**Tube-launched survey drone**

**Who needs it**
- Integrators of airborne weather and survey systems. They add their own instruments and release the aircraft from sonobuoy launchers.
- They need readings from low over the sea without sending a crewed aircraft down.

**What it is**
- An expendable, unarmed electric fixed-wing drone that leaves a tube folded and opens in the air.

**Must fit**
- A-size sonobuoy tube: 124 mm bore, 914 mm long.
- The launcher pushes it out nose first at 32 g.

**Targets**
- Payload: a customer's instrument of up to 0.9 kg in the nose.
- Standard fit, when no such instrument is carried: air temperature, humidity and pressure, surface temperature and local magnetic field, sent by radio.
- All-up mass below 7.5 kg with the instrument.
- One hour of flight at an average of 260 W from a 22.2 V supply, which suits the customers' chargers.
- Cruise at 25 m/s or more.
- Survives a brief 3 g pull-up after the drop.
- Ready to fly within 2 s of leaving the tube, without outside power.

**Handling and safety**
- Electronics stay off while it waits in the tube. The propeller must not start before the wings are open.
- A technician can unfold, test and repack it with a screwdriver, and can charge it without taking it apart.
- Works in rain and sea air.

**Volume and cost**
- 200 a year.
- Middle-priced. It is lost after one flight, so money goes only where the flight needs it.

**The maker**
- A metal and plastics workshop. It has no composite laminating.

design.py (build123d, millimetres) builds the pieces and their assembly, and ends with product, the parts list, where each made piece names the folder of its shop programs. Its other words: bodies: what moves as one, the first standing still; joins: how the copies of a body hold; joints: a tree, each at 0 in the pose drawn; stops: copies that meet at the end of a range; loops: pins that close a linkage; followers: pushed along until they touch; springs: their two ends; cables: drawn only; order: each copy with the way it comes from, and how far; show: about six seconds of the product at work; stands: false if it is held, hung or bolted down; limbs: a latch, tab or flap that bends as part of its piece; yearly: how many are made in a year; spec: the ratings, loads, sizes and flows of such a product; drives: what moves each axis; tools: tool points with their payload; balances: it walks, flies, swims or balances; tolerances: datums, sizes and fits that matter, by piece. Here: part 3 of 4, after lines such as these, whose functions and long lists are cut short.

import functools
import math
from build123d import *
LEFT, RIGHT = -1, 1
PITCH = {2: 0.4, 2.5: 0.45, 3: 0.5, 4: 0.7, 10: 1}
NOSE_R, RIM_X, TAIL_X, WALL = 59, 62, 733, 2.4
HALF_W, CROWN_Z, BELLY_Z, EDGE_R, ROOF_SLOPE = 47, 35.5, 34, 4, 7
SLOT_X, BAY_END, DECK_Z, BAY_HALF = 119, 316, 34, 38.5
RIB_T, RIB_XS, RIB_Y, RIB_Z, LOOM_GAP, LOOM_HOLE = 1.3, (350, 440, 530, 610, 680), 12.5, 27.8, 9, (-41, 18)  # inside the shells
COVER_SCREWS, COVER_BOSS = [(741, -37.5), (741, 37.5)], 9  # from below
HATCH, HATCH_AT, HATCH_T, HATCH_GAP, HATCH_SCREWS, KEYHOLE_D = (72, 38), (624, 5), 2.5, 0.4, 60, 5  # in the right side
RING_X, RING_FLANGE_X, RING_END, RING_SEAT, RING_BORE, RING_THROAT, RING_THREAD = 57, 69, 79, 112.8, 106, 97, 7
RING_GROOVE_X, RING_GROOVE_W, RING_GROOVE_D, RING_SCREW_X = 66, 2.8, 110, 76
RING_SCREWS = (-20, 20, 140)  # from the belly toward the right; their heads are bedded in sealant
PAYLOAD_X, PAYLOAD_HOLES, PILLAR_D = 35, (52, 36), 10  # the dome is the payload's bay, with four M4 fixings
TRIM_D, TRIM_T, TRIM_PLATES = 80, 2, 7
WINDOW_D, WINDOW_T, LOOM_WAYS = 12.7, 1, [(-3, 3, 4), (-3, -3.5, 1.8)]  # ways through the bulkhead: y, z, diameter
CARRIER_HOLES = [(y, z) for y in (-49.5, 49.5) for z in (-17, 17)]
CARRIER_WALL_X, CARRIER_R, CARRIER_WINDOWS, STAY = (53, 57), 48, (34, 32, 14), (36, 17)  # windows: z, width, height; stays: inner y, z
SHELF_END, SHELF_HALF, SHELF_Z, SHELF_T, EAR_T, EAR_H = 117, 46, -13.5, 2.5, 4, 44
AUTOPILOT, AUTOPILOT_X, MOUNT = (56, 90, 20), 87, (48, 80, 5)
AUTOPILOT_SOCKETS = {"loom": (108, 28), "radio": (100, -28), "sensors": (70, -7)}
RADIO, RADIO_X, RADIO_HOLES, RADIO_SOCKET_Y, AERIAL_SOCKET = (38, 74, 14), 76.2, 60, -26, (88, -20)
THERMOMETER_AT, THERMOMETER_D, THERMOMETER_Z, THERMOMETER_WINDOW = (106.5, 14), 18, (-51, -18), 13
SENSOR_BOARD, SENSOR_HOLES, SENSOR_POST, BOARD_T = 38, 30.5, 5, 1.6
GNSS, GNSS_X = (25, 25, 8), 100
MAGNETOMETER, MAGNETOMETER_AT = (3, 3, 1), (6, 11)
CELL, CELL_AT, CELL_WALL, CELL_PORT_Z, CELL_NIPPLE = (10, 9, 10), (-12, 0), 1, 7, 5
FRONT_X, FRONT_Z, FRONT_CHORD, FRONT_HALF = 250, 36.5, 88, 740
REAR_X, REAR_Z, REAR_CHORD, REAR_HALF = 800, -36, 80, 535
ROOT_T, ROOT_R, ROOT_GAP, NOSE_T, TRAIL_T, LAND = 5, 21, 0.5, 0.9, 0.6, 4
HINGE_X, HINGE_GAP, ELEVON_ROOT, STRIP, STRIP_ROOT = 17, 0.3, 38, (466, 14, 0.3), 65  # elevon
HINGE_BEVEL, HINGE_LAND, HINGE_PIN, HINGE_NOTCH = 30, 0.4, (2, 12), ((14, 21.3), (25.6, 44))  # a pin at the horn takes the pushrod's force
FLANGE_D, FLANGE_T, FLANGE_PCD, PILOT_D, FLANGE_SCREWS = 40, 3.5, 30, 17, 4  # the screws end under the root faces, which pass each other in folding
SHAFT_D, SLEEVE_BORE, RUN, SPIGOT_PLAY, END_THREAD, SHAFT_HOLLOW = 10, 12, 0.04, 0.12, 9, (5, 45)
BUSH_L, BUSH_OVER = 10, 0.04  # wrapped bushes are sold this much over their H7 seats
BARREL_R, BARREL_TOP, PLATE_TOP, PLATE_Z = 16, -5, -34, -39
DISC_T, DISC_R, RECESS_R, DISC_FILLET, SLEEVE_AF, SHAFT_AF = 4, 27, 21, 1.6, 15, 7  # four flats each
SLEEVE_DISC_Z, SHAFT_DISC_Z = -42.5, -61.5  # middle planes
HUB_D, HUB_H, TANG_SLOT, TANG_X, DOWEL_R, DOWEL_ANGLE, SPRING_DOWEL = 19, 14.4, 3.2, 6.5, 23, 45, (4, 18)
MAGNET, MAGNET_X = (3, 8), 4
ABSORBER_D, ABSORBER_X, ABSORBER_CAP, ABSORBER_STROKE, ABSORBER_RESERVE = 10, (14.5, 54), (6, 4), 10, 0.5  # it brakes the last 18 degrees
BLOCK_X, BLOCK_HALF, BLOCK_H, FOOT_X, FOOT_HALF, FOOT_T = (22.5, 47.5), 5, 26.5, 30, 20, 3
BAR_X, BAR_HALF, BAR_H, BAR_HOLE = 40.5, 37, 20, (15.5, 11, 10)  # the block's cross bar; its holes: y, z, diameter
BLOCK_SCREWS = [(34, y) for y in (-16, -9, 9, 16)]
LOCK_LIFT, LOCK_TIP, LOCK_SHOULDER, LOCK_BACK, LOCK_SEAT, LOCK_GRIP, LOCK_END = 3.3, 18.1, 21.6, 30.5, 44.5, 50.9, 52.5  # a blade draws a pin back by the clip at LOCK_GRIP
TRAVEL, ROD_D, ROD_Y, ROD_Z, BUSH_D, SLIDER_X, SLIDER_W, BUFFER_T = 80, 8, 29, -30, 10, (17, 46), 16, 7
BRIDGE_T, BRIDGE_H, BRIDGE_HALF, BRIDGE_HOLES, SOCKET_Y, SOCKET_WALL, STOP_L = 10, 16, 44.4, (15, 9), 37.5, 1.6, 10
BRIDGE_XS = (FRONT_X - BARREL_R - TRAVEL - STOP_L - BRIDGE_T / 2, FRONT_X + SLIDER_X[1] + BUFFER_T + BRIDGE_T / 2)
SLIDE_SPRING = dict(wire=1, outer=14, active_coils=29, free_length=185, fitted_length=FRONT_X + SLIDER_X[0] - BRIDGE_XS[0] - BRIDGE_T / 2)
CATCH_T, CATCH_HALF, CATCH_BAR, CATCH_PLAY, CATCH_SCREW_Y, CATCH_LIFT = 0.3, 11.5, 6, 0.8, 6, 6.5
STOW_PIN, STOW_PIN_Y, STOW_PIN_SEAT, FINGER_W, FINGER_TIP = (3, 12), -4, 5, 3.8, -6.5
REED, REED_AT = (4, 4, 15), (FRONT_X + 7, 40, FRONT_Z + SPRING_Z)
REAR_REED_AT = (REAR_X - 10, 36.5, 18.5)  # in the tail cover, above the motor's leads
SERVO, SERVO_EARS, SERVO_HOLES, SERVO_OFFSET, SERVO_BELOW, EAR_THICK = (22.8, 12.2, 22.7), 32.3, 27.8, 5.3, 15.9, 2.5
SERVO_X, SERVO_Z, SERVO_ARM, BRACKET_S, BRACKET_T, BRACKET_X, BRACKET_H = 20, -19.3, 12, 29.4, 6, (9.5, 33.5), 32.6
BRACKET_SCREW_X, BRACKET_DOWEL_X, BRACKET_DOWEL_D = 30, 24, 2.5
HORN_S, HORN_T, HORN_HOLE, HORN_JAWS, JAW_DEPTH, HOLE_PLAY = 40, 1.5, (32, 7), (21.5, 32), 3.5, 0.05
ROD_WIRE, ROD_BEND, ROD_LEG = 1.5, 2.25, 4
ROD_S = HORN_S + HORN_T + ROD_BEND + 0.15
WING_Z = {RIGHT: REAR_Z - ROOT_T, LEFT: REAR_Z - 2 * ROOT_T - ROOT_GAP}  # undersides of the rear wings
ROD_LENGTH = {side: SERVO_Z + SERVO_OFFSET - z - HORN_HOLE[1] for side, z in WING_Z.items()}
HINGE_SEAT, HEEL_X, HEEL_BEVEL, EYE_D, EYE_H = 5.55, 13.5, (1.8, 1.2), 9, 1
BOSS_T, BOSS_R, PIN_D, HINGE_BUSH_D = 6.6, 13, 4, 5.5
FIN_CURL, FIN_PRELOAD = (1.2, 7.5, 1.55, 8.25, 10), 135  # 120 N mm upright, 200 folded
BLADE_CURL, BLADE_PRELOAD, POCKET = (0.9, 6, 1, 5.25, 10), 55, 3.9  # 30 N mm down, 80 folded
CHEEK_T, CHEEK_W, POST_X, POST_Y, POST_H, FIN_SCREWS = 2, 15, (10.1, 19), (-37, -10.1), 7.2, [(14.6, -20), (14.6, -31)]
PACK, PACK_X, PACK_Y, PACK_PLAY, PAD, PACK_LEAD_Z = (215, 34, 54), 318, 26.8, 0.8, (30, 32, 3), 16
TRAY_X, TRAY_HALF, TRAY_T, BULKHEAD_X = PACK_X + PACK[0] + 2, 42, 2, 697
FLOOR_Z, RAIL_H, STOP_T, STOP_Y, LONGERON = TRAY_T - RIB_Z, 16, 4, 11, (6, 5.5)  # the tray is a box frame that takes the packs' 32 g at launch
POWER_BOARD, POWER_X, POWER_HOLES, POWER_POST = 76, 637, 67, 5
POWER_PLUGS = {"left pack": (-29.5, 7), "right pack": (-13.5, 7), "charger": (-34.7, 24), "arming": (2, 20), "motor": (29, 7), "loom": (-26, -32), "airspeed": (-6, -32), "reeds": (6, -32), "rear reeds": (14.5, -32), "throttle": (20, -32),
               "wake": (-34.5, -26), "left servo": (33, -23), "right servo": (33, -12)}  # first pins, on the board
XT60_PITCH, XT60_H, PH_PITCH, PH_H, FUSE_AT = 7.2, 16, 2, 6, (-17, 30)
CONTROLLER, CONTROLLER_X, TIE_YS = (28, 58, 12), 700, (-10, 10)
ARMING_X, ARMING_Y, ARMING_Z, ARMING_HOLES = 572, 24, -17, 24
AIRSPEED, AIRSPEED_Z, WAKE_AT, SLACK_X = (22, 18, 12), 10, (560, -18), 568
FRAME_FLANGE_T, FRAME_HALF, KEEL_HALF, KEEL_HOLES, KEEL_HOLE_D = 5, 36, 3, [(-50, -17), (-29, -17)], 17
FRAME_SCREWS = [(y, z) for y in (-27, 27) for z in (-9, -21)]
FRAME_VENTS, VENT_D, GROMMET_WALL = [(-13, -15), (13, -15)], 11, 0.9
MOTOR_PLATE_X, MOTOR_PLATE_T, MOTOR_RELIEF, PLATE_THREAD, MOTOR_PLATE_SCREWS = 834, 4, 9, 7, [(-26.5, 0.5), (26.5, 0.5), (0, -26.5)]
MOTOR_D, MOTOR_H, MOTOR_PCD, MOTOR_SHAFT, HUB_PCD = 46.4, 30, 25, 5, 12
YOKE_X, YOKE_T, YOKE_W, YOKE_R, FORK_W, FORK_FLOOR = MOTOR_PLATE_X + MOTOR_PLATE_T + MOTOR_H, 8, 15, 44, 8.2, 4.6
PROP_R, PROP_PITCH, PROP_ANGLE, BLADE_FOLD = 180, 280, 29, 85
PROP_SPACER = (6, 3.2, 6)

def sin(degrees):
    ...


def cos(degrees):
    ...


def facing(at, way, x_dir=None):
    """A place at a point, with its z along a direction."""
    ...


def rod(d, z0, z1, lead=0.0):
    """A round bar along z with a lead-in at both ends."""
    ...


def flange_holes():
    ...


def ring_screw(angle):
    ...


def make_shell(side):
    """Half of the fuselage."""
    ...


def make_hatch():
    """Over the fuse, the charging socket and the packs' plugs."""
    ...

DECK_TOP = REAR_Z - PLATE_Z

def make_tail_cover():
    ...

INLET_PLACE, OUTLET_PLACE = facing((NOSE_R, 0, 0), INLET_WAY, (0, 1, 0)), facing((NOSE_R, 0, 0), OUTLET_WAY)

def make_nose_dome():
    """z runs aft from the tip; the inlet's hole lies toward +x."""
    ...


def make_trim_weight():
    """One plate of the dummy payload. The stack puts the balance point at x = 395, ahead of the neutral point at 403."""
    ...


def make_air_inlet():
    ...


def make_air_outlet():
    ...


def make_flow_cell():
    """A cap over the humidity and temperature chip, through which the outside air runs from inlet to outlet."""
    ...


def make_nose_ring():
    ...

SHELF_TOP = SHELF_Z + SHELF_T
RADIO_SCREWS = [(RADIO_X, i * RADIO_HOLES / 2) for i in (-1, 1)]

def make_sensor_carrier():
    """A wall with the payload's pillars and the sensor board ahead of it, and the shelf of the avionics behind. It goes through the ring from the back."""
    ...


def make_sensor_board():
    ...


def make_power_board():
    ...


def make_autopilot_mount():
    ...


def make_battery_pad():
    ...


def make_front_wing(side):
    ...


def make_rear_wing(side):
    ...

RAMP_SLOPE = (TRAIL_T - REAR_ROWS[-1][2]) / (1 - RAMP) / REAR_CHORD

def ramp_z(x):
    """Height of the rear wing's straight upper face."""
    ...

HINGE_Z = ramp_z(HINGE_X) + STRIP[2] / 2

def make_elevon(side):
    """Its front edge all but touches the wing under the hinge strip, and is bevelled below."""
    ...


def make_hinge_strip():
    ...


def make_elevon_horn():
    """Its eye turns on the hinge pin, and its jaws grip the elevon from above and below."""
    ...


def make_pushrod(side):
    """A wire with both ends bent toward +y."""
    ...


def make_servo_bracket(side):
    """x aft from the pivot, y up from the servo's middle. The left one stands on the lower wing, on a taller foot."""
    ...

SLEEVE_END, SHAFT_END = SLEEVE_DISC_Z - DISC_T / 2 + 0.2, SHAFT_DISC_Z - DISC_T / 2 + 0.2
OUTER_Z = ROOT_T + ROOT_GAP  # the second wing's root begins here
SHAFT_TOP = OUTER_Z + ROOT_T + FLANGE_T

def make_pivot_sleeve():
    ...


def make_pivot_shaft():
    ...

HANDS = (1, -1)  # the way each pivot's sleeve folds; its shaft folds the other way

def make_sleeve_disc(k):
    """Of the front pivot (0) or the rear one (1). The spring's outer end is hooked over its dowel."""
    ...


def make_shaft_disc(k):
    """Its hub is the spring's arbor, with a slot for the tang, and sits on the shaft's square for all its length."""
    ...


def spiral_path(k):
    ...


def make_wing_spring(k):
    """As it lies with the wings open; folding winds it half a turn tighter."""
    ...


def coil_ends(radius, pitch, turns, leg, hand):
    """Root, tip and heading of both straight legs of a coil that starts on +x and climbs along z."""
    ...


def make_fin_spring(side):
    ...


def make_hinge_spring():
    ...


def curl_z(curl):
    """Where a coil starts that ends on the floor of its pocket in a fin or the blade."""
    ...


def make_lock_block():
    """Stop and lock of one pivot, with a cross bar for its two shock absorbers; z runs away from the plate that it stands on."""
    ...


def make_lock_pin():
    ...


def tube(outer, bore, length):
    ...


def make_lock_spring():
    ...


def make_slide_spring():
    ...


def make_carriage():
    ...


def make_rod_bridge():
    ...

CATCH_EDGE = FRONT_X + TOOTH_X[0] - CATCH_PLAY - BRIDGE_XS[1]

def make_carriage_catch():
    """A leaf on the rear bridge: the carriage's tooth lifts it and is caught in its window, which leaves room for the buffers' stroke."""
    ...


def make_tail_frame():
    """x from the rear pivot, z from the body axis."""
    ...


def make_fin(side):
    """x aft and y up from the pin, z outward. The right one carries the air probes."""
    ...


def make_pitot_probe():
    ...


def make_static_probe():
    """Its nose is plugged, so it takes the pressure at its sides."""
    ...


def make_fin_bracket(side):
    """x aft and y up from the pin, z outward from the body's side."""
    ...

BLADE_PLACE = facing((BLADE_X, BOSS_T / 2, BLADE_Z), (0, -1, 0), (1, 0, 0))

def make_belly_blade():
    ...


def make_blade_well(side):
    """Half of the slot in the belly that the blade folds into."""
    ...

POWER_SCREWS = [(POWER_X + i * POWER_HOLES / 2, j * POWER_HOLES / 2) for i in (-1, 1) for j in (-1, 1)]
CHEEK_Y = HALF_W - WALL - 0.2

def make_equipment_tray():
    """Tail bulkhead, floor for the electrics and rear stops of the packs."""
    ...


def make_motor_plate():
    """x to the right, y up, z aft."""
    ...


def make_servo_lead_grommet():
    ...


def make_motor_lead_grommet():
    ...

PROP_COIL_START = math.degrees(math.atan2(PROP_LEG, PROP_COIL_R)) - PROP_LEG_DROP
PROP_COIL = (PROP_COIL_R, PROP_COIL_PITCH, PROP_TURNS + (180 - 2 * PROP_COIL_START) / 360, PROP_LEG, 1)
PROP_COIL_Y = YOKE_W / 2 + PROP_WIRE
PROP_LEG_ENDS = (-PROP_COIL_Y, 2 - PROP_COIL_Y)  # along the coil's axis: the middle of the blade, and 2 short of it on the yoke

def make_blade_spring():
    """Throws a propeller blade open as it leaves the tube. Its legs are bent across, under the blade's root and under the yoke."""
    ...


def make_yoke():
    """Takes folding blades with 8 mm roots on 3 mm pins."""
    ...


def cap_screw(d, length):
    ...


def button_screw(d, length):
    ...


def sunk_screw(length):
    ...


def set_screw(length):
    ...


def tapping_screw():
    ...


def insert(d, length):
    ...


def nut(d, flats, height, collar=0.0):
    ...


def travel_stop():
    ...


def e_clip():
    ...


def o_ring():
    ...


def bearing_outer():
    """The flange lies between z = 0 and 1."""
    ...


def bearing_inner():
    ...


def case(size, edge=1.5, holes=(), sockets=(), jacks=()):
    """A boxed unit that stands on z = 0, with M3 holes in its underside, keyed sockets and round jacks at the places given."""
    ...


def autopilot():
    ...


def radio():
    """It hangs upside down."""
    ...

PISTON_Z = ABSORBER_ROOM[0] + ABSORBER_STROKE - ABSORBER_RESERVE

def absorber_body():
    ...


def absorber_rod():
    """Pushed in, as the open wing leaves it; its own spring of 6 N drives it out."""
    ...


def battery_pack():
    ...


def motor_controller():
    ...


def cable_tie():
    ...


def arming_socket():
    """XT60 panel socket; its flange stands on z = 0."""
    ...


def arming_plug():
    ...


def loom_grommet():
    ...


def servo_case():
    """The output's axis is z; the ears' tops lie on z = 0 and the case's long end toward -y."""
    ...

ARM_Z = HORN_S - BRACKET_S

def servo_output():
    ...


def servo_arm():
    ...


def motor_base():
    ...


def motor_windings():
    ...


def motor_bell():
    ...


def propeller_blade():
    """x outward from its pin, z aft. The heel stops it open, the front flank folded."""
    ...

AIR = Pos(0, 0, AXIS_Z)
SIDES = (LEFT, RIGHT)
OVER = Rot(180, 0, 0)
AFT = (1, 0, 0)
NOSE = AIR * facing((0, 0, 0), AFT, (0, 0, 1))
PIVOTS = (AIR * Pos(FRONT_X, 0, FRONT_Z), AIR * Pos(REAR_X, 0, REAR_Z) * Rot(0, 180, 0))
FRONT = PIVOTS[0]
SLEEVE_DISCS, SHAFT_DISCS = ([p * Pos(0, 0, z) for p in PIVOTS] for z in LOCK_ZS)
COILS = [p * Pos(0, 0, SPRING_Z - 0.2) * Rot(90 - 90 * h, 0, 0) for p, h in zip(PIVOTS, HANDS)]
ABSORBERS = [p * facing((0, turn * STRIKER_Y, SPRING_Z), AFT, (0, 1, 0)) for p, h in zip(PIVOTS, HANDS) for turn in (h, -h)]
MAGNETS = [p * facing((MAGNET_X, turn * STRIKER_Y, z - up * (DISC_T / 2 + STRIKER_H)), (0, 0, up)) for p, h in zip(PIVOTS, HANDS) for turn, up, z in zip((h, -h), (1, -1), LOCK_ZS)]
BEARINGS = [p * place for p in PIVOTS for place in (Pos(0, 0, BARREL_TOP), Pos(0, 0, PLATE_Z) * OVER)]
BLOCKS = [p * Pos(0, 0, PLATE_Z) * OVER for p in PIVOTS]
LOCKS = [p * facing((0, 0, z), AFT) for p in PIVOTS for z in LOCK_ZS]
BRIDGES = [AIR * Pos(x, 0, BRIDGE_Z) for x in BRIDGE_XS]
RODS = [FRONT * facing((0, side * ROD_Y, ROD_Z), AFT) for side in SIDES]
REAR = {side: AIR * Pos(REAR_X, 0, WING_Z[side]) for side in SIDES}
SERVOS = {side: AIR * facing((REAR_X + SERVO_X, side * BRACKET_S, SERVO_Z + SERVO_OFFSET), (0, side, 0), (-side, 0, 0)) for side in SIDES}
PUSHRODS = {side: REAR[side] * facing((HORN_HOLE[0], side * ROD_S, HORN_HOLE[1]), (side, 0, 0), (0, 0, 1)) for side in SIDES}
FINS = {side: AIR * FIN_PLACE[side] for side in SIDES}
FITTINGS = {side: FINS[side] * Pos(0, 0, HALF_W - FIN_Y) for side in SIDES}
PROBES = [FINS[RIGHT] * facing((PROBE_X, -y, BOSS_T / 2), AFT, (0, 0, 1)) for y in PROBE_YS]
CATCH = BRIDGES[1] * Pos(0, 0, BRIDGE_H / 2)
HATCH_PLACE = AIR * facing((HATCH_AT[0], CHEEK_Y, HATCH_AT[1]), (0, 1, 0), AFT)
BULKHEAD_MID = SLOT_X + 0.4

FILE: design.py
WINDOW = AIR * Pos(THERMOMETER_AT[0], 0, 0) * Rot(math.degrees(math.asin(THERMOMETER_AT[1] / (NOSE_R - WALL / 2))), 0, 0) * Pos(0, 0, WALL / 2 - NOSE_R)
BLADE = AIR * BLADE_PLACE
CURLS = {side: FINS[side] * Pos(0, 0, curl_z(FIN_CURL)) for side in SIDES}
BLADE_COIL = BLADE * Pos(0, 0, curl_z(BLADE_CURL)) * Rot(0, 0, 90)
ARMING = AIR * facing((ARMING_X, ARMING_Y, ARMING_Z), (0, 1, 0), AFT)
MOTOR_PLATE = AIR * facing((MOTOR_PLATE_X, 0, 0), AFT, (0, 1, 0))
MOTOR = MOTOR_PLATE * Pos(0, 0, MOTOR_PLATE_T)
YOKE = AIR * facing((YOKE_X, 0, 0), AFT, (0, sin(PROP_ANGLE), cos(PROP_ANGLE)))
PROP_PINS = [YOKE * Rot(0, 0, a) * Pos(YOKE_R, 0, YOKE_T / 2) for a in (0, 180)]
PROP_COILS = [place * facing((0, -PROP_COIL_Y, 0), (0, -1, 0), AFT) * Rot(0, 0, PROP_COIL_START) for place in PROP_PINS]
PROP_NUTS = [place * facing((0, -YOKE_W / 2, 0), (0, -1, 0)) for place in PROP_PINS]
PAYLOAD = AIR * facing((PAYLOAD_X, 0, 0), (-1, 0, 0), (0, 1, 0))
SENSORS = AIR * facing((CARRIER_WALL_X[0] - SENSOR_POST, 0, 0), (-1, 0, 0), (0, 1, 0))
AIR_DATA = AIR * facing((HATCH_AT[0], CHEEK_Y, AIRSPEED_Z), (0, -1, 0), AFT)
POWER_Z = FLOOR_Z + POWER_POST


def upright(side, s, thickness, z):
    """Place of a flat piece that stands across the rear span, its inner face at s."""
    return AIR * facing((REAR_X, side * s + (side == RIGHT) * thickness, z), (0, -1, 0), AFT)


if __name__ == "__main__":
    m3_insert, m4_insert, m3_sunk, m3_button, self_tapper = insert(3, 6), insert(4, 8), sunk_screw(8), button_screw(3, 8), tapping_screw()
    sleeve, shaft, block, bridge, pin = make_pivot_sleeve(), make_pivot_shaft(), make_lock_block(), make_rod_bridge(), make_lock_pin()
    assembly = Compound(children=[
        AIR * make_shell(RIGHT),  # Right shell-1
        AIR * make_shell(LEFT),  # Left shell-1
        AIR * make_tail_cover(),  # Tail cover-1
        *[AIR * facing((x, y, DECK_TOP), (0, 0, -1)) * m3_insert for x, y in COVER_SCREWS],  # Cover insert
        *[AIR * facing((x, y, REAR_Z - PLATE_TOP), (0, 0, -1)) * button_screw(3, 10) for x, y in COVER_SCREWS],  # Cover screw
        HATCH_PLACE * make_hatch(),  # Hatch-1
        *[HATCH_PLACE * Pos(i * HATCH_SCREWS / 2, 0, 0) * m3_insert for i in (-1, 1)],  # Hatch insert
        *[HATCH_PLACE * Pos(i * HATCH_SCREWS / 2, 0, HATCH_T) * m3_sunk for i in (-1, 1)],  # Hatch screw
        WINDOW * rod(WINDOW_D, -WINDOW_T / 2, WINDOW_T / 2, 0.1),  # Infrared window-1
        AIR * facing((BULKHEAD_MID, 0, LOOM_HOLE[0]), AFT, (0, 1, 0)) * loom_grommet(),  # Loom grommet-1
        NOSE * make_nose_dome(),  # Nose dome-1
        *[PAYLOAD * Pos(0, 0, k * TRIM_T) * make_trim_weight() for k in range(TRIM_PLATES)],  # Trim weight
        *[PAYLOAD * hole * m4_insert for hole in GridLocations(*PAYLOAD_HOLES, 2, 2)],  # Payload insert
        *[PAYLOAD * hole * Pos(0, 0, TRIM_PLATES * TRIM_T) * button_screw(4, 20) for hole in GridLocations(*PAYLOAD_HOLES, 2, 2)],  # Payload screw
        AIR * INLET_PLACE * make_air_inlet(),  # Air inlet-1
        AIR * OUTLET_PLACE * make_air_outlet(),  # Air outlet-1
        NOSE * make_nose_ring(),  # Nose ring-1
        NOSE * Pos(0, 0, RING_GROOVE_X + RING_GROOVE_W / 2) * o_ring(),  # Nose seal-1
        *[AIR * ring_screw(a) * m3_sunk for a in RING_SCREWS],  # Nose screw
        AIR * make_sensor_carrier(),  # Sensor carrier-1
        *[AIR * facing((RING_END + EAR_T, y, z), AFT) * button_screw(3, 10) for y, z in CARRIER_HOLES],  # Carrier screw
        AIR * Pos(AUTOPILOT_X, 0, SHELF_TOP) * make_autopilot_mount(),  # Autopilot mount-1
        AIR * Pos(AUTOPILOT_X, 0, SHELF_TOP + MOUNT[2]) * autopilot(),  # Autopilot-1
        AIR * Pos(GNSS_X, 0, SHELF_TOP + MOUNT[2] + AUTOPILOT[2]) * case(GNSS, 3),  # Navigation antenna-1
        AIR * Pos(RADIO_X, 0, SHELF_Z) * OVER * radio(),  # Radio-1
        *[AIR * Pos(x, y, SHELF_TOP) * m3_sunk for x, y in RADIO_SCREWS],  # Radio screw
        AIR * Pos(*THERMOMETER_AT) * rod(THERMOMETER_D, *THERMOMETER_Z, 0.8),  # Infrared thermometer-1
        SENSORS * make_sensor_board(),  # Sensor board-1
        *[SENSORS * hole * Pos(0, 0, BOARD_T) * self_tapper for hole in GridLocations(SENSOR_HOLES, SENSOR_HOLES, 2, 2)],  # Sensor board screw
        SENSORS * Pos(*CELL_AT, BOARD_T) * make_flow_cell(),  # Flow cell-1
        SENSORS * Pos(*MAGNETOMETER_AT, BOARD_T) * case(MAGNETOMETER, 0.3),  # Magnetometer-1
        *[AIR * Pos(x, side * y, z - REED[2] / 2) * case(REED, 0.5) for x, y, z in (REED_AT, REAR_REED_AT) for side in SIDES],  # Reed switch
        *[place * rod(MAGNET[0], 0, MAGNET[1], 0.15) for place in MAGNETS],  # Magnet
        *[place * bridge for place in BRIDGES],  # Rod bridge
        *[place * Pos(0, side * ROD_Y, BRIDGE_H / 2) * set_screw(4) for place in BRIDGES for side in SIDES],  # Rod set screw
        *[place * Pos(0, 0, BRIDGE_XS[0] - BRIDGE_T / 2 - FRONT_X) * rod(ROD_D - 0.03, 0, BRIDGE_XS[1] - BRIDGE_XS[0] + BRIDGE_T, 0.5) for place in RODS],  # Guide rod
        *[place * Pos(0, 0, SLIDER_X[0] - SLIDE_SPRING["fitted_length"]) * make_slide_spring() for place in RODS],  # Slide spring
        *[place * Pos(0, 0, SLIDER_X[1]) * tube(16, ROD_D - 0.3, BUFFER_T) for place in RODS],  # Buffer
        *[place * Pos(0, 0, x) * tube(BUSH_D + BUSH_OVER, ROD_D, BUSH_L) for place in RODS for x in (SLIDER_X[0], SLIDER_X[1] - BUSH_L)],  # Rod bush
        BRIDGES[0] * facing((BRIDGE_T / 2, 0, 0), AFT, (0, 1, 0)) * travel_stop(),  # Travel stop-1
        BRIDGES[0] * Pos(0, STOW_PIN_Y, STOW_PIN_SEAT - STOW_PIN[1] - BRIDGE_H / 2) * rod(STOW_PIN[0], 0, STOW_PIN[1], 0.3),  # Stowing pin-1
        CATCH * make_carriage_catch(),  # Carriage catch-1
        *[CATCH * Pos(0, side * CATCH_SCREW_Y, CATCH_T) * button_screw(3, 6) for side in SIDES],  # Catch screw
        FRONT * make_carriage(),  # Carriage-1
        FRONT * make_front_wing(LEFT),  # Left front wing-1
        FRONT * Pos(0, 0, OUTER_Z) * make_front_wing(RIGHT),  # Right front wing-1
        REAR[LEFT] * make_rear_wing(LEFT),  # Left rear wing-1
        REAR[RIGHT] * make_rear_wing(RIGHT),  # Right rear wing-1
        *[p * sleeve for p in PIVOTS],  # Pivot sleeve
        *[p * shaft for p in PIVOTS],  # Pivot shaft
        *[p * Pos(0, 0, -FLANGE_T) * OVER * hole * m3_sunk for p in PIVOTS for hole in flange_holes()],  # Sleeve screw
        *[p * Pos(0, 0, SHAFT_TOP) * hole * m3_sunk for p in PIVOTS for hole in flange_holes()],  # Shaft screw
        *[place * bearing_outer() for place in BEARINGS],  # Bearing outer ring
        *[place * bearing_inner() for place in BEARINGS],  # Bearing inner ring
        *[p * Pos(0, 0, z) * tube(SLEEVE_BORE + BUSH_OVER, SHAFT_D, BUSH_L) for p in PIVOTS for z in (ROOT_T - BUSH_L, SLEEVE_END)],  # Shaft bush
        *[p * Pos(0, 0, z) * tube(20, 10.5, ROOT_GAP) for p in PIVOTS for z in (ROOT_T, SLEEVE_DISC_Z - DISC_T / 2 - ROOT_GAP)],  # Thrust washer
        *[p * Pos(0, 0, SLEEVE_DISC_Z + DISC_T / 2) * tube(21, PILOT_D + 0.1, 0.5) for p in PIVOTS],  # Shim
        SLEEVE_DISCS[0] * make_sleeve_disc(0),  # Sleeve disc-1
        SLEEVE_DISCS[1] * make_sleeve_disc(1),  # Rear sleeve disc-1
        SHAFT_DISCS[0] * make_shaft_disc(0),  # Shaft disc-1
        SHAFT_DISCS[1] * make_shaft_disc(1),  # Rear shaft disc-1

        *[place * Rot(0, 0, h * DOWEL_ANGLE) * Pos(DOWEL_R, 0, DISC_T / 2 - SPRING_DOWEL[1]) * rod(SPRING_DOWEL[0], 0, SPRING_DOWEL[1], 0.4) for place, h in zip(SLEEVE_DISCS, HANDS)],  # Spring dowel
        COILS[0] * make_wing_spring(0),  # Front wing spring-1
        COILS[1] * make_wing_spring(1),  # Rear wing spring-1
        *[p * Pos(0, 0, SHAFT_DISC_Z - DISC_T / 2) * OVER * tube(12, 4.3, 1) for p in PIVOTS],  # End washer
        *[p * Pos(0, 0, SHAFT_DISC_Z - DISC_T / 2 - 1) * OVER * button_screw(4, 8) for p in PIVOTS],  # End screw
        *[place * block for place in BLOCKS],  # Lock block
        *[place * Pos(x, y, FOOT_T) * m3_button for place in BLOCKS for x, y in BLOCK_SCREWS],  # Block screw
        *[place * pin for place in LOCKS],  # Lock pin
        *[place * Pos(0, 0, LOCK_BACK) * make_lock_spring() for place in LOCKS],  # Lock spring
        *[place * Pos(0, 0, BLOCK_X[1]) * e_clip() for place in LOCKS],  # Lock clip
        *[place * Pos(0, 0, LOCK_GRIP) * e_clip() for place in LOCKS],  # Release clip
        *[place * absorber_body() for place in ABSORBERS],  # Absorber body
        *[place * absorber_rod() for place in ABSORBERS],  # Absorber rod
        *[place * Pos(0, 0, BLOCK_X[1]) * nut(ABSORBER_D, 13, 3) for place in ABSORBERS],  # Absorber nut
        REAR[LEFT] * make_elevon(LEFT),  # Left elevon-1
        REAR[RIGHT] * make_elevon(RIGHT),  # Right elevon-1
        *[REAR[side] * facing((HINGE_X, side * (STRIP_ROOT + STRIP[0] / 2), ramp_z(HINGE_X)), (-RAMP_SLOPE, 0, 1), (0, 1, 0)) * make_hinge_strip() for side in SIDES],  # Hinge strip
        *[upright(side, HORN_S, HORN_T, WING_Z[side]) * make_elevon_horn() for side in SIDES],  # Elevon horn
        *[REAR[side] * facing((HINGE_X, side * (HORN_S + HORN_T + 0.4), HINGE_Z), (0, -side, 0)) * rod(HINGE_PIN[0], 0, HINGE_PIN[1], 0.2) for side in SIDES],  # Hinge pin
        PUSHRODS[LEFT] * make_pushrod(LEFT),  # Left pushrod-1
        PUSHRODS[RIGHT] * make_pushrod(RIGHT),  # Right pushrod-1
        *[PUSHRODS[side] * facing((x, ROD_S - HORN_S + 0.1, 0), (0, 1, 0)) * tube(3.5, ROD_WIRE - 0.07, 2) for side in SIDES for x in (0, ROD_LENGTH[side])],  # Rod keeper
        upright(LEFT, BRACKET_S, BRACKET_T, SERVO_Z) * make_servo_bracket(LEFT),  # Left servo bracket-1
        upright(RIGHT, BRACKET_S, BRACKET_T, SERVO_Z) * make_servo_bracket(RIGHT),  # Right servo bracket-1
        *[REAR[side] * Pos(BRACKET_SCREW_X, side * (BRACKET_S + BRACKET_T / 2), 0) * OVER * sunk_screw(10) for side in SIDES],  # Bracket screw
        *[REAR[side] * Pos(BRACKET_DOWEL_X, side * (BRACKET_S + BRACKET_T / 2), 0) * rod(BRACKET_DOWEL_D, 0, 8, 0.2) for side in SIDES],  # Bracket dowel
        *[SERVOS[side] * servo_case() for side in SIDES],  # Servo case
        *[SERVOS[side] * servo_output() for side in SIDES],  # Servo output
        *[SERVOS[side] * Rot(0, 0, 90 + 90 * side) * servo_arm() for side in SIDES],  # Servo arm
        *[SERVOS[side] * Pos(0, 0, ARM_Z + HORN_T) * cap_screw(2, 5) for side in SIDES],  # Arm screw
        *[SERVOS[side] * Pos(0, i * SERVO_HOLES / 2 - SERVO_OFFSET, -EAR_THICK) * OVER * cap_screw(2, 8) for side in SIDES for i in (-1, 1)],  # Servo screw
        FINS[LEFT] * make_fin(LEFT),  # Left fin-1
        FINS[RIGHT] * make_fin(RIGHT),  # Right fin-1
        PROBES[0] * make_static_probe(),  # Static probe-1
        PROBES[0] * rod(2, 0, 6, 0.2),  # Probe plug-1
        PROBES[1] * make_pitot_probe(),  # Pitot probe-1
        FITTINGS[LEFT] * make_fin_bracket(LEFT),  # Left fin bracket-1
        FITTINGS[RIGHT] * make_fin_bracket(RIGHT),  # Right fin bracket-1
        *[FITTINGS[side] * Pos(0, 0, POST_H + CHEEK_T + EYE_H - 20) * rod(PIN_D, 0, 20, 0.4) for side in SIDES],  # Fin pin
        *[FITTINGS[side] * Pos(x, -side * y, POST_H + CHEEK_T) * sunk_screw(16) for side in SIDES for x, y in FIN_SCREWS],  # Fin screw
        *[FITTINGS[side] * Pos(x, -side * y, CHEEK_Y - HALF_W) * m3_insert for side in SIDES for x, y in FIN_SCREWS],  # Fin insert
        *[place * Pos(0, 0, BOSS_T - 4) * tube(HINGE_BUSH_D, PIN_D + 0.04, 4) for place in (*FINS.values(), BLADE)],  # Hinge bush
        CURLS[LEFT] * make_fin_spring(LEFT),  # Left fin spring-1
        CURLS[RIGHT] * make_fin_spring(RIGHT),  # Right fin spring-1
        BLADE_COIL * make_hinge_spring(),  # Hinge spring-1
        BLADE * make_belly_blade(),  # Belly blade-1
        BLADE * Pos(0, 0, BOSS_T / 2 - 7) * rod(PIN_D, 0, 14, 0.4),  # Blade pin-1
        AIR * make_blade_well(LEFT),  # Left well half-1
        AIR * make_blade_well(RIGHT),  # Right well half-1
        *[AIR * Pos(PACK_X + PACK[0] / 2, side * PACK_Y, 0) * battery_pack() for side in SIDES],  # Battery pack
        *[AIR * facing((x, side * PACK_Y, -8), (way, 0, 0), (0, 1, 0)) * make_battery_pad() for x, way in ((BAY_END, 1), (TRAY_X, -1)) for side in SIDES],  # Battery pad
        AIR * make_equipment_tray(),  # Equipment tray-1
        AIR * Pos(POWER_X, 0, POWER_Z) * make_power_board(),  # Power board-1
        *[AIR * Pos(x, y, POWER_Z) * m3_insert for x, y in POWER_SCREWS],  # Board insert
        *[AIR * Pos(x, y, POWER_Z + BOARD_T) * button_screw(3, 6) for x, y in POWER_SCREWS],  # Board screw
        AIR * Pos(CONTROLLER_X, 0, FLOOR_Z) * motor_controller(),  # Motor controller-1
        *[AIR * facing((CONTROLLER_X, y, FLOOR_Z + (CONTROLLER[2] - TRAY_T) / 2), (0, -1, 0), AFT) * cable_tie() for y in TIE_YS],  # Cable tie
        AIR_DATA * case(AIRSPEED),  # Airspeed sensor-1
        AIR * facing((WAKE_AT[0], 2 + REED[1] / 2 - TRAY_HALF, WAKE_AT[1]), AFT, (0, 1, 0)) * case(REED, 0.5),  # Wake switch-1
        ARMING * arming_socket(),  # Arming socket-1
        ARMING * arming_plug(),  # Arming plug-1
        *[ARMING * Pos(i * ARMING_HOLES / 2, 0, 2) * self_tapper for i in (-1, 1)],  # Socket screw
        AIR * Pos(REAR_X, 0, 0) * make_tail_frame(),  # Tail frame-1
        *[AIR * facing((TAIL_X + FRAME_FLANGE_T, y, z), AFT) * make_servo_lead_grommet() for y, z in FRAME_VENTS],  # Servo lead grommet
        *[AIR * facing((TAIL_X, y, z), AFT) * m4_insert for y, z in FRAME_SCREWS],  # Frame insert
        *[AIR * facing((TAIL_X + FRAME_FLANGE_T, y, z), AFT) * button_screw(4, 12) for y, z in FRAME_SCREWS],  # Frame screw
        MOTOR_PLATE * make_motor_plate(),  # Motor plate-1
        BLOCKS[1] * facing((BLOCK_X[1], -BAR_HOLE[0], BAR_HOLE[1]), AFT) * make_motor_lead_grommet(),  # Motor lead grommet-1
        *[MOTOR * Pos(y, z, 0) * cap_screw(2.5, 10) for y, z in MOTOR_PLATE_SCREWS],  # Plate screw
        *[MOTOR_PLATE * OVER * hole * m3_sunk for hole in PolarLocations(MOTOR_PCD / 2, 4)],  # Motor screw
        MOTOR * motor_base(),  # Motor base-1
        MOTOR * motor_windings(),  # Motor windings-1
        YOKE * Pos(0, 0, -MOTOR_H) * motor_bell(),  # Motor bell-1
        YOKE * make_yoke(),  # Yoke-1
        *[YOKE * Pos(i * HUB_PCD / 2, 0, YOKE_T) * cap_screw(3, 14) for i in (-1, 1)],  # Yoke screw
        *[place * propeller_blade() for place in PROP_PINS],  # Propeller blade
        *[place * facing((0, YOKE_W / 2, 0), (0, 1, 0)) * cap_screw(3, 30) for place in PROP_PINS],  # Blade screw
        *[place * tube(*PROP_SPACER) for place in PROP_NUTS],  # Blade spacer
        *[place * make_blade_spring() for place in PROP_COILS],  # Blade spring
        *[place * Pos(0, 0, PROP_SPACER[2]) * tube(9, 3.2, 0.8) for place in PROP_NUTS],  # Blade washer
        *[place * Pos(0, 0, PROP_SPACER[2] + 0.8) * nut(3, 5.5, 2.4, 1.6) for place in PROP_NUTS],  # Blade nut
    ])


# ---------------------------------------------------------------- product

def made(name, material, finish, **flags):
    return {name: {"folder": name.lower().replace(" ", "_"), "material": material, "finish": finish, **flags}}


def standard(size, *names, finish="stainless steel"):
    return {name: {"bought": size, "finish": finish} for name in names}


def bought(name, what, material, finish, grams, *threads):
    entry = {"bought": what, "material": material, "finish": finish, "grams": grams}
    return {name: {**entry, "threads": [{"male": male, "d": d, "pitch": PITCH[d], "from": a, "to": b} for male, d, a, b in threads]} if threads else entry}


def copies(name, *numbers):
    return [f"{name}-{k}" for k in numbers]


def four(name, k=0):
    return copies(name, *range(4 * k + 1, 4 * k + 5))


def point(place, x=0, y=0, z=0):
    return [round(v, 3) for v in (place * Pos(x, y, z)).position]


def way(place, x=0, y=0, z=1):
    return [round(b - a, 4) for a, b in zip(place.position, (place * Pos(x, y, z)).position)]


GREY, WHITE, BLACK, BRIGHT, BLUE = "#b6bfbf paint", "white paint", "black anodised", "aluminium", "#1f5fb0 anodised"
AL6, AL7, WIRE, STRIP_STEEL = "aluminium 6061-T6", "aluminium 7075-T6", "stainless spring steel 301", "stainless steel 420"
MOTOR_NAME = "brushless outrunner motor 4012, 420 KV, 6S, 28 A, 620 W, shaft 5, with Hall sensors"
SERVO_NAME = "digital servo 23 x 12, 8.4 V 1.5 A, steel gears 280:1, ball bearings, 0.6 N m"
BEARING_NAME = "flanged ball bearing F6803-2RS, 17 x 26 x 5, stainless"
ABSORBER_NAME = "sealed hydraulic shock absorber M10 x 1, stroke 10, 8 J, 600 N, with return spring and cap"
REED_NAME = "reed switch in a case 15 x 4 x 4, normally open, closes at 2 mT, 0.5 A"
LINED = "steel strip with sintered bronze and PTFE lining"

PIECES = {
    **made("Left shell", "PC-ABS", GREY), **made("Right shell", "PC-ABS", GREY), **made("Tail cover", "PA12", GREY),
    **made("Left well half", "PA12", GREY), **made("Right well half", "PA12", GREY), **made("Belly blade", "PA12", "black paint"),
    **made("Left fin", "PA12", WHITE), **made("Right fin", "PA12", WHITE), **made("Hatch", "PA12", GREY),
    **made("Pitot probe", "brass C260", "brass"), **made("Static probe", "brass C260", "brass"), **made("Trim weight", "brass C260", "brass"), **made("Carriage catch", WIRE, "stainless steel", flexible=True),
    **made("Sensor carrier", "PA12", "white plastic"), **made("Flow cell", "PA12", "white plastic"), **made("Equipment tray", "PA12", "black plastic"),
    **made("Servo lead grommet", "PA12", "black plastic"), **made("Motor lead grommet", "PA12", "black plastic"),
    **made("Nose dome", "brass C260", "chrome"), **made("Air inlet", "brass C360", "chrome"), **made("Air outlet", "brass C360", "chrome"), **made("Nose ring", AL6, BRIGHT),
    **made("Left front wing", AL7, BLACK), **made("Right front wing", AL7, BLACK), **made("Left rear wing", AL7, BLACK), **made("Right rear wing", AL7, BLACK),
    **made("Left elevon", AL7, BLACK), **made("Right elevon", AL7, BLACK), **made("Hinge strip", "fabric", "black fabric"), **made("Elevon horn", AL7, BRIGHT),
    **made("Left pushrod", "stainless steel 304", "stainless steel"), **made("Right pushrod", "stainless steel 304", "stainless steel"),
    **made("Left servo bracket", AL6, BLUE), **made("Right servo bracket", AL6, BLUE),
    **made("Pivot sleeve", AL7, BRIGHT), **made("Pivot shaft", "stainless steel 420", "stainless steel"), **made("Sleeve disc", AL7, BRIGHT), **made("Shaft disc", AL7, BRIGHT),
    **made("Rear sleeve disc", AL7, BRIGHT), **made("Rear shaft disc", AL7, BRIGHT), **made("Lock block", AL7, BRIGHT), **made("Lock pin", "stainless steel 420", "stainless steel"),
    **made("Front wing spring", STRIP_STEEL, "stainless steel"), **made("Rear wing spring", STRIP_STEEL, "stainless steel"),
    **made("Hinge spring", WIRE, "stainless steel"), **made("Left fin spring", WIRE, "stainless steel"), **made("Right fin spring", WIRE, "stainless steel"), **made("Blade spring", WIRE, "stainless steel"),
    **made("Lock spring", "stainless steel 304", "stainless steel"), **made("Slide spring", "stainless steel 304", "stainless steel"),
    **made("Carriage", AL6, BRIGHT), **made("Rod bridge", AL6, BRIGHT), **made("Tail frame", AL6, BRIGHT), **made("Motor plate", AL6, BRIGHT), **made("Yoke", AL7, BRIGHT),
    **made("Left fin bracket", AL6, "#8d8570 anodised"), **made("Right fin bracket", AL6, "#8d8570 anodised"),
    **made("Autopilot mount", "foam", "black foam"), **made("Battery pad", "foam", "black foam"), **made("Power board", "FR4", "green"), **made("Sensor board", "FR4", "green"),
    **standard("ISO10642 M3x8", "Nose screw", "Radio screw", "Sleeve screw", "Shaft screw", "Motor screw", "Hatch screw"), **standard("ISO10642 M3x10", "Bracket screw"), **standard("ISO10642 M3x16", "Fin screw", finish="blackened steel"),
    **standard("ISO7380 M3x6", "Board screw", "Catch screw"), **standard("ISO7380 M3x8", "Block screw"), **standard("ISO7380 M3x10", "Cover screw", "Carrier screw"),
    **standard("ISO7380 M4x8", "End screw"), **standard("ISO7380 M4x12", "Frame screw"), **standard("ISO7380 M4x20", "Payload screw"),
    **standard("ISO4762 M2x5", "Arm screw"), **standard("ISO4762 M2x8", "Servo screw"), **standard("ISO4762 M2.5x10", "Plate screw"), **standard("ISO4762 M3x14", "Yoke screw"), **standard("ISO4762 M3x30", "Blade screw"),
    **standard("ISO10511 M3", "Blade nut"), **standard("ISO4026 M3x4", "Rod set screw"), **standard("TAPPING 2.2x6.5", "Sensor board screw", "Socket screw"), **standard("DIN6799 1.9", "Lock clip", "Release clip"),
    **standard("ISO2338 2x6", "Probe plug"), **standard("ISO2338 2.5x8", "Bracket dowel"), **standard("ISO2338 4x18", "Spring dowel"), **standard("ISO2338 4x14", "Blade pin"), **standard("ISO2338 4x20", "Fin pin"),
    **standard("ISO2338 2x12", "Hinge pin"), **bought("Stowing pin", "hardened dowel pin 3 m6 x 12, martensitic stainless C1, ISO 8734", "stainless steel 420", "stainless steel", 0.66),
    **standard("INSERT M3x6", "Cover insert", "Fin insert", "Board insert", "Hatch insert", finish="brass"), **standard("INSERT M4x8", "Frame insert", "Payload insert", finish="brass"),
    **standard("ORING 110x2", "Nose seal", finish="black rubber"),
    **bought("Magnet", "neodymium rod magnet 3 x 8, N42", "neodymium", "nickel", 0.4),
    **bought("Absorber body", ABSORBER_NAME, "stainless steel 304", "stainless steel", 15, (True, ABSORBER_D, [0, 0, ABSORBER_X[0]], [0, 0, ABSORBER_X[1]])),
    **bought("Absorber rod", ABSORBER_NAME, "stainless steel 420", "stainless steel", 3),
    **bought("Absorber nut", "thin nut M10 x 1, 13 across flats, 3 high", "stainless steel 304", "stainless steel", 1.7, (False, ABSORBER_D, [0, 0, 0], [0, 0, 3])),
    **bought("Blade spacer", "aluminium spacer 6 x 3.2 x 6", "aluminium", BRIGHT, 0.3), **bought("Blade washer", "large washer ISO7093 M3, 9 x 0.8", "stainless steel 304", "stainless steel", 0.35),
    **bought("Loom grommet", "split rubber grommet for an 18 hole, two ways", "rubber EPDM", "black rubber", 2), **bought("Infrared window", "coated germanium window 12.7 x 1", "germanium", "dark grey glass", 0.7),
    **bought("Bearing outer ring", BEARING_NAME, "stainless steel 440C", "stainless steel", 5.5), **bought("Bearing inner ring", BEARING_NAME, "stainless steel 440C", "stainless steel", 3),
    **bought("Shaft bush", "wrapped composite bush 10 x 12 x 10", LINED, "tin-plated steel", 2.6), **bought("Rod bush", "wrapped composite bush 8 x 10 x 10", LINED, "tin-plated steel", 2.1),
    **bought("Hinge bush", "wrapped composite bush 4 x 5.5 x 4", LINED, "tin-plated steel", 0.3),
    **bought("Thrust washer", "ptfe washer 10.5 x 20 x 0.5", "PTFE", "white plastic", 0.3),
    **bought("Shim", "shim ring 17 x 21 x 0.5", "stainless steel 301", "stainless steel", 0.5),  # picked from 0.2 to 0.8 for an end float of 0.1
    **bought("End washer", "large washer ISO7093 M4, 12 x 1", "stainless steel 304", "stainless steel", 0.8), **bought("Buffer", "rubber buffer 7.7 x 16 x 7", "rubber EPDM", "black rubber", 1.3),
    **bought("Guide rod", "hardened and ground shaft 8 f7 x 179, stainless", "stainless steel 420", "stainless steel", 69),
    **bought("Travel stop", "nickel-plated brass pillar M4, 10 long, with an 8 stud", "brass", "nickel", 3.5, (True, 4, [0, 0, 0], [0, 0, -8])),
    **bought("Rod keeper", "push-on rubber rod keeper for 1.5 wire", "rubber EPDM", "black rubber", 0.1), **bought("Cable tie", "nylon cable tie, 3.6 wide", "PA6", "black plastic", 0.5),
    **bought("Servo case", SERVO_NAME, "aluminium", "#8a866e anodised", 19), **bought("Servo output", SERVO_NAME, "steel", "steel", 1.2, (False, 2, [0, 0, ARM_Z + 0.5], [0, 0, ARM_Z - 5])),
    **bought("Servo arm", "splined servo arm, 25 teeth, 12 mm", "aluminium", BLUE, 0.6),
    **bought("Motor base", MOTOR_NAME, "aluminium 7075", BLACK, 24, *[(False, 3, [x, y, 0], [x, y, 5]) for x, y in ((MOTOR_PCD / 2, 0), (-MOTOR_PCD / 2, 0), (0, MOTOR_PCD / 2), (0, -MOTOR_PCD / 2))]),
    **bought("Motor windings", MOTOR_NAME, "copper on silicon steel", "copper", 68),
    **bought("Motor bell", MOTOR_NAME, "aluminium and steel", BLACK, 63, *[(False, 3, [x, 0, MOTOR_H], [x, 0, MOTOR_H - 6.5]) for x in (-HUB_PCD / 2, HUB_PCD / 2)]),
    **bought("Propeller blade", "folding propeller blade 14 x 11, pusher, 8 mm root", "carbon-filled nylon", "black plastic", 9),
    **bought("Motor controller", "potted field-oriented motor controller 40 A, 6S, with Hall inputs, current limit, holding at standstill and enable input", "aluminium and FR4", BLACK, 45),
    **bought("Battery pack", "lithium-ion battery pack 6S2P 22.2 V 6.8 Ah, twelve 18650 cans in a rigid holder, with protection board, balancer and thermistor, XT60 lead", "lithium-ion cells", "#2a2e36 plastic", 660),
    **bought("Arming socket", "XT60 panel socket, 60 A", "PA6 and brass", "yellow plastic", 6), **bought("Arming plug", "XT60 loop plug, 60 A", "PA6 and brass", "red plastic", 6),
    **bought("Autopilot", "autopilot with inertial sensors and satellite receiver, 5 V 4 W", "aluminium and FR4", "grey anodised", 130),
    **bought("Navigation antenna", "active GNSS patch antenna 25 x 25", "ceramic", "white plastic", 20),
    **bought("Radio", "telemetry radio 900 MHz, 5 V 3 W", "aluminium and FR4", BLACK, 65, *[(False, 3, [0, y, 0], [0, y, 6.5]) for y in (-RADIO_HOLES / 2, RADIO_HOLES / 2)]),
    **bought("Infrared thermometer", "infrared thermometer 18 mm, 5 V, I2C", "stainless steel", "stainless steel", 45),
    **bought("Magnetometer", "three-axis magnetometer 3 x 3 x 1, 3.3 V, I2C", "epoxy and FR4", "black plastic", 0.02),
    **bought("Airspeed sensor", "air data module, absolute pressure 300 to 1100 hPa and differential 1 psi, 5 V, I2C", "PBT and FR4", "black plastic", 8),
    **bought("Reed switch", REED_NAME, "ABS", "black plastic", 0.6), **bought("Wake switch", REED_NAME, "ABS", "black plastic", 0.6),
}

SIDE_NAMES = {LEFT: "left", RIGHT: "right"}
SLEEVE_WINGS, SHAFT_WINGS = ("left front wing", "right rear wing"), ("right front wing", "left rear wing")
LOCK_WINGS = [name for pair in zip(SLEEVE_WINGS, SHAFT_WINGS) for name in pair]
SUPPORTS, SUPPORT_BODIES, WING_SPRINGS = ("Carriage-1", "Tail frame-1"), ("carriage", "frame"), ("Front wing spring-1", "Rear wing spring-1")
DISCS = (("Sleeve disc-1", "Shaft disc-1"), ("Rear sleeve disc-1", "Rear shaft disc-1"))


def piece(body):
    return body.capitalize() + "-1"


SHELLS = ("Left shell-1", "Right shell-1")
BODIES = {"frame": ["Right shell-1"],
          "carriage": ["Carriage-1", *four("Rod bush"), *copies("Bearing outer ring", 1, 2), "Lock block-1", *four("Block screw"), "Front wing spring-1",
                       *(c for name in ("Lock spring", "Absorber body", "Absorber nut") for c in copies(name, 1, 2))],
          "left fin": ["Left fin-1", "Hinge bush-1"], "right fin": ["Right fin-1", "Hinge bush-2", "Static probe-1", "Probe plug-1", "Pitot probe-1"], "belly blade": ["Belly blade-1", "Hinge bush-3"],
          "propeller": ["Motor bell-1", "Yoke-1", *(c for name in ("Yoke screw", "Blade screw", "Blade spacer", "Blade spring", "Blade washer", "Blade nut") for c in copies(name, 1, 2))],
          "blade 1": ["Propeller blade-1"], "blade 2": ["Propeller blade-2"]}
JOINS = [[*SHELLS, "glue"], ["Left well half-1", "Right well half-1", "glue"], ["Left well half-1", SHELLS[0], "glue"], ["Right well half-1", SHELLS[1], "glue"],
         *[[c, shell, "glue"] for c in copies("Rod bridge", 1, 2) for shell in SHELLS],
         ["Nose dome-1", "Nose ring-1", "glue"], ["Air inlet-1", "Nose dome-1", "glue"], ["Air outlet-1", "Nose dome-1", "glue"], ["Flow cell-1", "Sensor board-1", "glue"], ["Magnetometer-1", "Sensor board-1", "glue"],
         ["Autopilot mount-1", "Sensor carrier-1", "glue"], ["Autopilot-1", "Autopilot mount-1", "glue"],
         ["Navigation antenna-1", "Autopilot-1", "glue"], ["Infrared thermometer-1", "Sensor carrier-1", "glue"],
         *[[c, host, "glue"] for name, hosts in (("Reed switch", (*SHELLS, "Tail cover-1", "Tail cover-1")), ("Magnet", (*DISCS[0], *DISCS[1]))) for c, host in zip(four(name), hosts)],
         *[[c, "Tail frame-1", "glue"] for c in copies("Servo lead grommet", 1, 2)], ["Motor lead grommet-1", "Lock block-2", "glue"], *[[c, "Rod bridge-2", "glue"] for c in copies("Buffer", 1, 2)],
         ["Airspeed sensor-1", "Hatch-1", "glue"], ["Wake switch-1", "Equipment tray-1", "glue"],
         *[[c, "Motor controller-1", "tie"] for c in copies("Cable tie", 1, 2)], *[[c, "Equipment tray-1", "tie"] for c in copies("Cable tie", 1, 2)],
         *[[c, host, "glue"] for c, host in zip(four("Battery pad"), [*SHELLS, "Equipment tray-1", "Equipment tray-1"])],
         ["Static probe-1", "Right fin-1", "glue"], ["Pitot probe-1", "Right fin-1", "glue"], ["Probe plug-1", "Static probe-1", "glue"],
         ["Infrared window-1", SHELLS[1], "glue"],
         *[[c, host, "glue"] for c, host in zip(copies("Hinge bush", 1, 2, 3), ("Left fin-1", "Right fin-1", "Belly blade-1"))],
         ["Fin pin-1", "Left fin bracket-1", "press"], ["Fin pin-2", "Right fin bracket-1", "press"], ["Stowing pin-1", "Rod bridge-1", "press"],
         *[[c, "Carriage-1", "press"] for c in four("Rod bush")],
         ["Arming plug-1", "Arming socket-1", "press"],  # held by its sprung contacts
         # the inserts are knurled and melted in
         *[[c, host, "press"] for name, host in (("Cover insert", "Tail cover-1"), ("Hatch insert", "Equipment tray-1")) for c in copies(name, 1, 2)],
         *[[c, "Equipment tray-1", "press"] for name in ("Fin insert", "Board insert", "Frame insert") for c in four(name)], *[[c, "Sensor carrier-1", "press"] for c in four("Payload insert")]]
ABSORBER_RANGE = [-ABSORBER_RESERVE, ABSORBER_STROKE - ABSORBER_RESERVE]
STOW_TAIL = {"left fin": 90, "right fin": 90, "propeller": PROP_ANGLE - 90}
JOINTS = [{"name": "wing carriage", "type": "slide", "on": "frame", "moves": "carriage", "at": point(FRONT, z=ROD_Z), "axis": [-1, 0, 0], "range": [0, TRAVEL], "after": {"carriage catch": CATCH_LIFT}}]
LIMBS = [{"name": "carriage catch", "of": "Carriage catch-1", "box": [[CATCH_EDGE - CATCH_BAR - 1, -CATCH_HALF - 1, -1], [-BRIDGE_T / 2, CATCH_HALF + 1, 1]],
          "at": point(CATCH, -BRIDGE_T / 2, 0, CATCH_T / 2), "axis": [0, 1, 0], "range": [0, CATCH_LIFT]}]
STOPS = [{"joint": "wing carriage", "at": 0, "between": ["Carriage-1", "Buffer-1"]}, {"joint": "wing carriage", "at": TRAVEL, "between": ["Carriage-1", "Travel stop-1"]}]
SPRINGS = [{"copy": f"Slide spring-{k + 1}", "from": ["frame", point(place, z=SLIDER_X[0] - SLIDE_SPRING["fitted_length"])], "to": ["carriage", point(place, z=SLIDER_X[0])]} for k, place in enumerate(RODS)]
LOOPS, DRIVES, FOLLOWERS = [], [], []


def wound(copy, place, tips, fixed, moving):
    return {"copy": copy, "from": [fixed, point(place, *tips[0])], "to": [moving, point(place, *tips[1])]}


def leg_tips(curl, hand):
    return [tip for _, tip, _ in coil_ends(*curl[1:], hand)]


# The launch tube's wall holds the wings and the propeller's blades shut. The front wings hold the fins down and the carriage forward, the rear wings the belly blade.
for k, (pivot, hand) in enumerate(zip(PIVOTS, HANDS)):
    n, pair = k + 1, (2 * k + 1, 2 * k + 2)
    BODIES[SLEEVE_WINGS[k]] = [piece(SLEEVE_WINGS[k]), f"Pivot sleeve-{n}", *four("Sleeve screw", k), *copies("Bearing inner ring", *pair), *copies("Shaft bush", *pair), *copies("Thrust washer", *pair), f"Shim-{n}",
                               DISCS[k][0], f"Spring dowel-{n}"]
    BODIES[SHAFT_WINGS[k]] = [piece(SHAFT_WINGS[k]), f"Pivot shaft-{n}", *four("Shaft screw", k), DISCS[k][1], f"End washer-{n}", f"End screw-{n}"]
    JOINS += [[c, host, how] for name, host, how in (("Bearing outer ring", SUPPORTS[k], "press"), ("Bearing inner ring", f"Pivot sleeve-{n}", "glue"), ("Shaft bush", f"Pivot sleeve-{n}", "press")) for c in copies(name, *pair)]
    JOINS.append([f"Spring dowel-{n}", DISCS[k][0], "press"])
    SPRINGS.append(wound(WING_SPRINGS[k], COILS[k], [spiral_path(k) @ t for t in (0, 1)], SHAFT_WINGS[k], SLEEVE_WINGS[k]))
    for j, disc, turn in zip(pair, DISCS[k], (hand, -hand)):
        name, place = LOCK_WINGS[j - 1], LOCKS[j - 1]
        lock, absorber = name + " lock", name + " absorber"
        BODIES[lock] = [f"Lock pin-{j}", f"Lock clip-{j}", f"Release clip-{j}"]
        BODIES[absorber] = [f"Absorber rod-{j}"]
        JOINTS += [{"name": lock, "type": "slide", "on": SUPPORT_BODIES[k], "moves": lock, "at": point(place, z=LOCK_BACK), "axis": way(place), "range": [0, LOCK_LIFT]},
                   {"name": absorber, "type": "slide", "on": SUPPORT_BODIES[k], "moves": absorber, "at": point(ABSORBERS[j - 1], z=PISTON_Z), "axis": way(place, z=-1), "range": ABSORBER_RANGE},
                   {"name": name, "type": "hinge", "on": SUPPORT_BODIES[k], "moves": name, "at": point(pivot), "axis": way(pivot, z=turn), "range": [0, 90], "after": {lock: LOCK_LIFT, **({"belly blade": 90} if k else STOW_TAIL)}}]
        STOPS += [{"joint": name, "at": at, "between": [disc, f"Lock block-{n}"]} for at in (0, 90)]
        STOPS += [{"joint": lock, "at": at, "between": [c, f"Lock block-{n}"]} for at, c in zip((LOCK_LIFT, 0), BODIES[lock])]
        STOPS += [{"joint": absorber, "at": at, "between": [f"Absorber rod-{j}", f"Absorber body-{j}"]} for at in ABSORBER_RANGE]
        FOLLOWERS.append({"joint": absorber, "between": [f"Absorber rod-{j}", disc], "toward": 1})
        SPRINGS.append({"copy": f"Lock spring-{j}", "from": [SUPPORT_BODIES[k], point(place, z=LOCK_SEAT)], "to": [lock, point(place, z=LOCK_BACK)]})
for name, c in zip(LOCK_WINGS, four("Magnet")):
    BODIES[name].append(c)

for n, (side, name) in enumerate(SIDE_NAMES.items(), 1):
    rear, elevon, arm, link, pair = f"{name} rear wing", f"{name} elevon", f"{name} servo", f"{name} pushrod", (2 * n - 1, 2 * n)
    BODIES[rear] += [piece(f"{name} servo bracket"), f"Bracket screw-{n}", f"Bracket dowel-{n}", f"Servo case-{n}", *copies("Servo screw", *pair), f"Hinge strip-{n}", f"Hinge pin-{n}"]
    BODIES.update({elevon: [piece(elevon), f"Elevon horn-{n}"], arm: [f"Servo output-{n}", f"Servo arm-{n}", f"Arm screw-{n}"], link: [piece(link), *copies("Rod keeper", *pair)]})
    JOINS += [[f"Bracket dowel-{n}", piece(rear), "press"], [f"Hinge pin-{n}", piece(f"{name} servo bracket"), "glue"],
              [f"Hinge strip-{n}", piece(rear), "glue"], [f"Hinge strip-{n}", piece(elevon), "glue"], [f"Elevon horn-{n}", piece(elevon), "glue"],
              *[[c, piece(link), "press"] for c in copies("Rod keeper", *pair)], [f"Servo arm-{n}", f"Servo output-{n}", "press"]]  # the arm sits on a spline
    JOINTS += [{"name": elevon, "type": "hinge", "on": rear, "moves": elevon, "at": point(REAR[side], HINGE_X, side * REAR_HALF / 2, HINGE_Z), "axis": [0, 1, 0], "range": [-20, 20], "flexes": f"Hinge strip-{n}"},
               {"name": arm, "type": "hinge", "on": rear, "moves": arm, "at": point(SERVOS[side], z=ARM_Z), "axis": [0, 1, 0]},
               {"name": link, "type": "hinge", "on": arm, "moves": link, "at": point(PUSHRODS[side], ROD_LENGTH[side], ROD_S - HORN_S - HORN_T / 2), "axis": [0, 1, 0]},
               {"name": f"{name} fin", "type": "hinge", "on": "frame", "moves": f"{name} fin", "at": point(FINS[side], z=BOSS_T / 2), "axis": [0, -1, 0], "range": [0, 90]}]
    LOOPS.append({"between": [link, elevon], "at": point(PUSHRODS[side], 0, ROD_S - HORN_S - HORN_T / 2), "axis": [0, 1, 0]})
    STOPS += [{"joint": f"{name} fin", "at": at, "between": [piece(f"{name} fin"), piece(f"{name} fin bracket")]} for at in (0, 90)]
    DRIVES.append({"joint": elevon, "by": [f"Servo case-{n}", f"Servo output-{n}"], "rated": 0.25, "peak": 0.7, "speed": 390})

JOINTS += [{"name": "belly blade", "type": "hinge", "on": "frame", "moves": "belly blade", "at": point(BLADE, z=BOSS_T / 2), "axis": [0, -1, 0], "range": [0, 90]},
           {"name": "propeller", "type": "hinge", "on": "frame", "moves": "propeller", "at": point(YOKE), "axis": [1, 0, 0]},
           *[{"name": f"blade {k + 1}", "type": "hinge", "on": "propeller", "moves": f"blade {k + 1}", "at": point(place), "axis": way(place, 0, 1, 0), "range": [0, BLADE_FOLD],
              "after": {"belly blade": 90, "left rear wing lock": LOCK_LIFT, "right rear wing lock": LOCK_LIFT, "left rear wing": 90, "right rear wing": 90, "propeller": PROP_ANGLE - 90}} for k, place in enumerate(PROP_PINS)]]
STOPS += [{"joint": "belly blade", "at": at, "between": ["Belly blade-1", "Left well half-1"]} for at in (0, 90)]
STOPS += [{"joint": f"blade {k}", "at": at, "between": [f"Propeller blade-{k}", "Yoke-1"]} for k in (1, 2) for at in (0, BLADE_FOLD)]
SPRINGS += [wound(piece(f"{name} fin spring"), CURLS[side], leg_tips(FIN_CURL, -side), "frame", f"{name} fin") for side, name in SIDE_NAMES.items()]
SPRINGS.append(wound("Hinge spring-1", BLADE_COIL, leg_tips(BLADE_CURL, 1), "frame", "belly blade"))
PROP_TIPS = [(knee.X, knee.Y, z) for (_, knee, _), z in zip(coil_ends(*PROP_COIL), PROP_LEG_ENDS)]
SPRINGS += [wound(f"Blade spring-{k}", place, PROP_TIPS[::-1], "propeller", f"blade {k}") for k, place in enumerate(PROP_COILS, 1)]
DRIVES.append({"joint": "propeller", "by": ["Motor windings-1", "Motor bell-1"], "rated": 0.45, "peak": 0.63, "speed": 48000})

ABOVE, BELOW, AHEAD, BEHIND, TO_LEFT, TO_RIGHT = [0, 0, 1], [0, 0, -1], [-1, 0, 0], [1, 0, 0], [0, -1, 0], [0, 1, 0]
RED, DARK, HOSE = "red rubber", "black rubber", "white rubber"
BUS_CORES = (RED, "yellow rubber", "grey rubber", DARK)  # 5 V, clock, data, return
PACK_END, CONTROLLER_TOP, AUTOPILOT_TOP = PACK_X + PACK[0], FLOOR_Z + CONTROLLER[2], SHELF_TOP + MOUNT[2] + AUTOPILOT[2]


def via(x, y, z, heading, body="frame"):
    return [body, point(AIR, x, y, z), [round(v, 3) for v in Vector(heading).normalized()]]


def lead(d, finish, *through):
    return {"d": d, "finish": finish, "through": list(through)}


def plug(name, heading, aft=0.0, across=0.0, height=PH_H):
    """A cable's end on a connector of the power board."""
    x, y = POWER_PLUGS[name]
    return via(POWER_X + x + aft, y + across, POWER_Z + BOARD_T + height, heading)


def on(place, x, y, z, heading):
    return ["frame", point(place, x, y, z), heading]


def on_autopilot(name, heading, across=0.0):
    x, y = AUTOPILOT_SOCKETS[name]
    return via(x, y + across, AUTOPILOT_TOP - 2, heading)


def slack(y, z, radius, hand, rise):
    """A level turn of spare length ahead of the power board, so that a lead is plugged in with the tray drawn out."""
    return [via(SLACK_X + radius * sin(a), y + hand * radius * (1 - cos(a)), z + rise * a / 360, (cos(a), hand * sin(a), 0)) for a in range(0, 361, 90)]
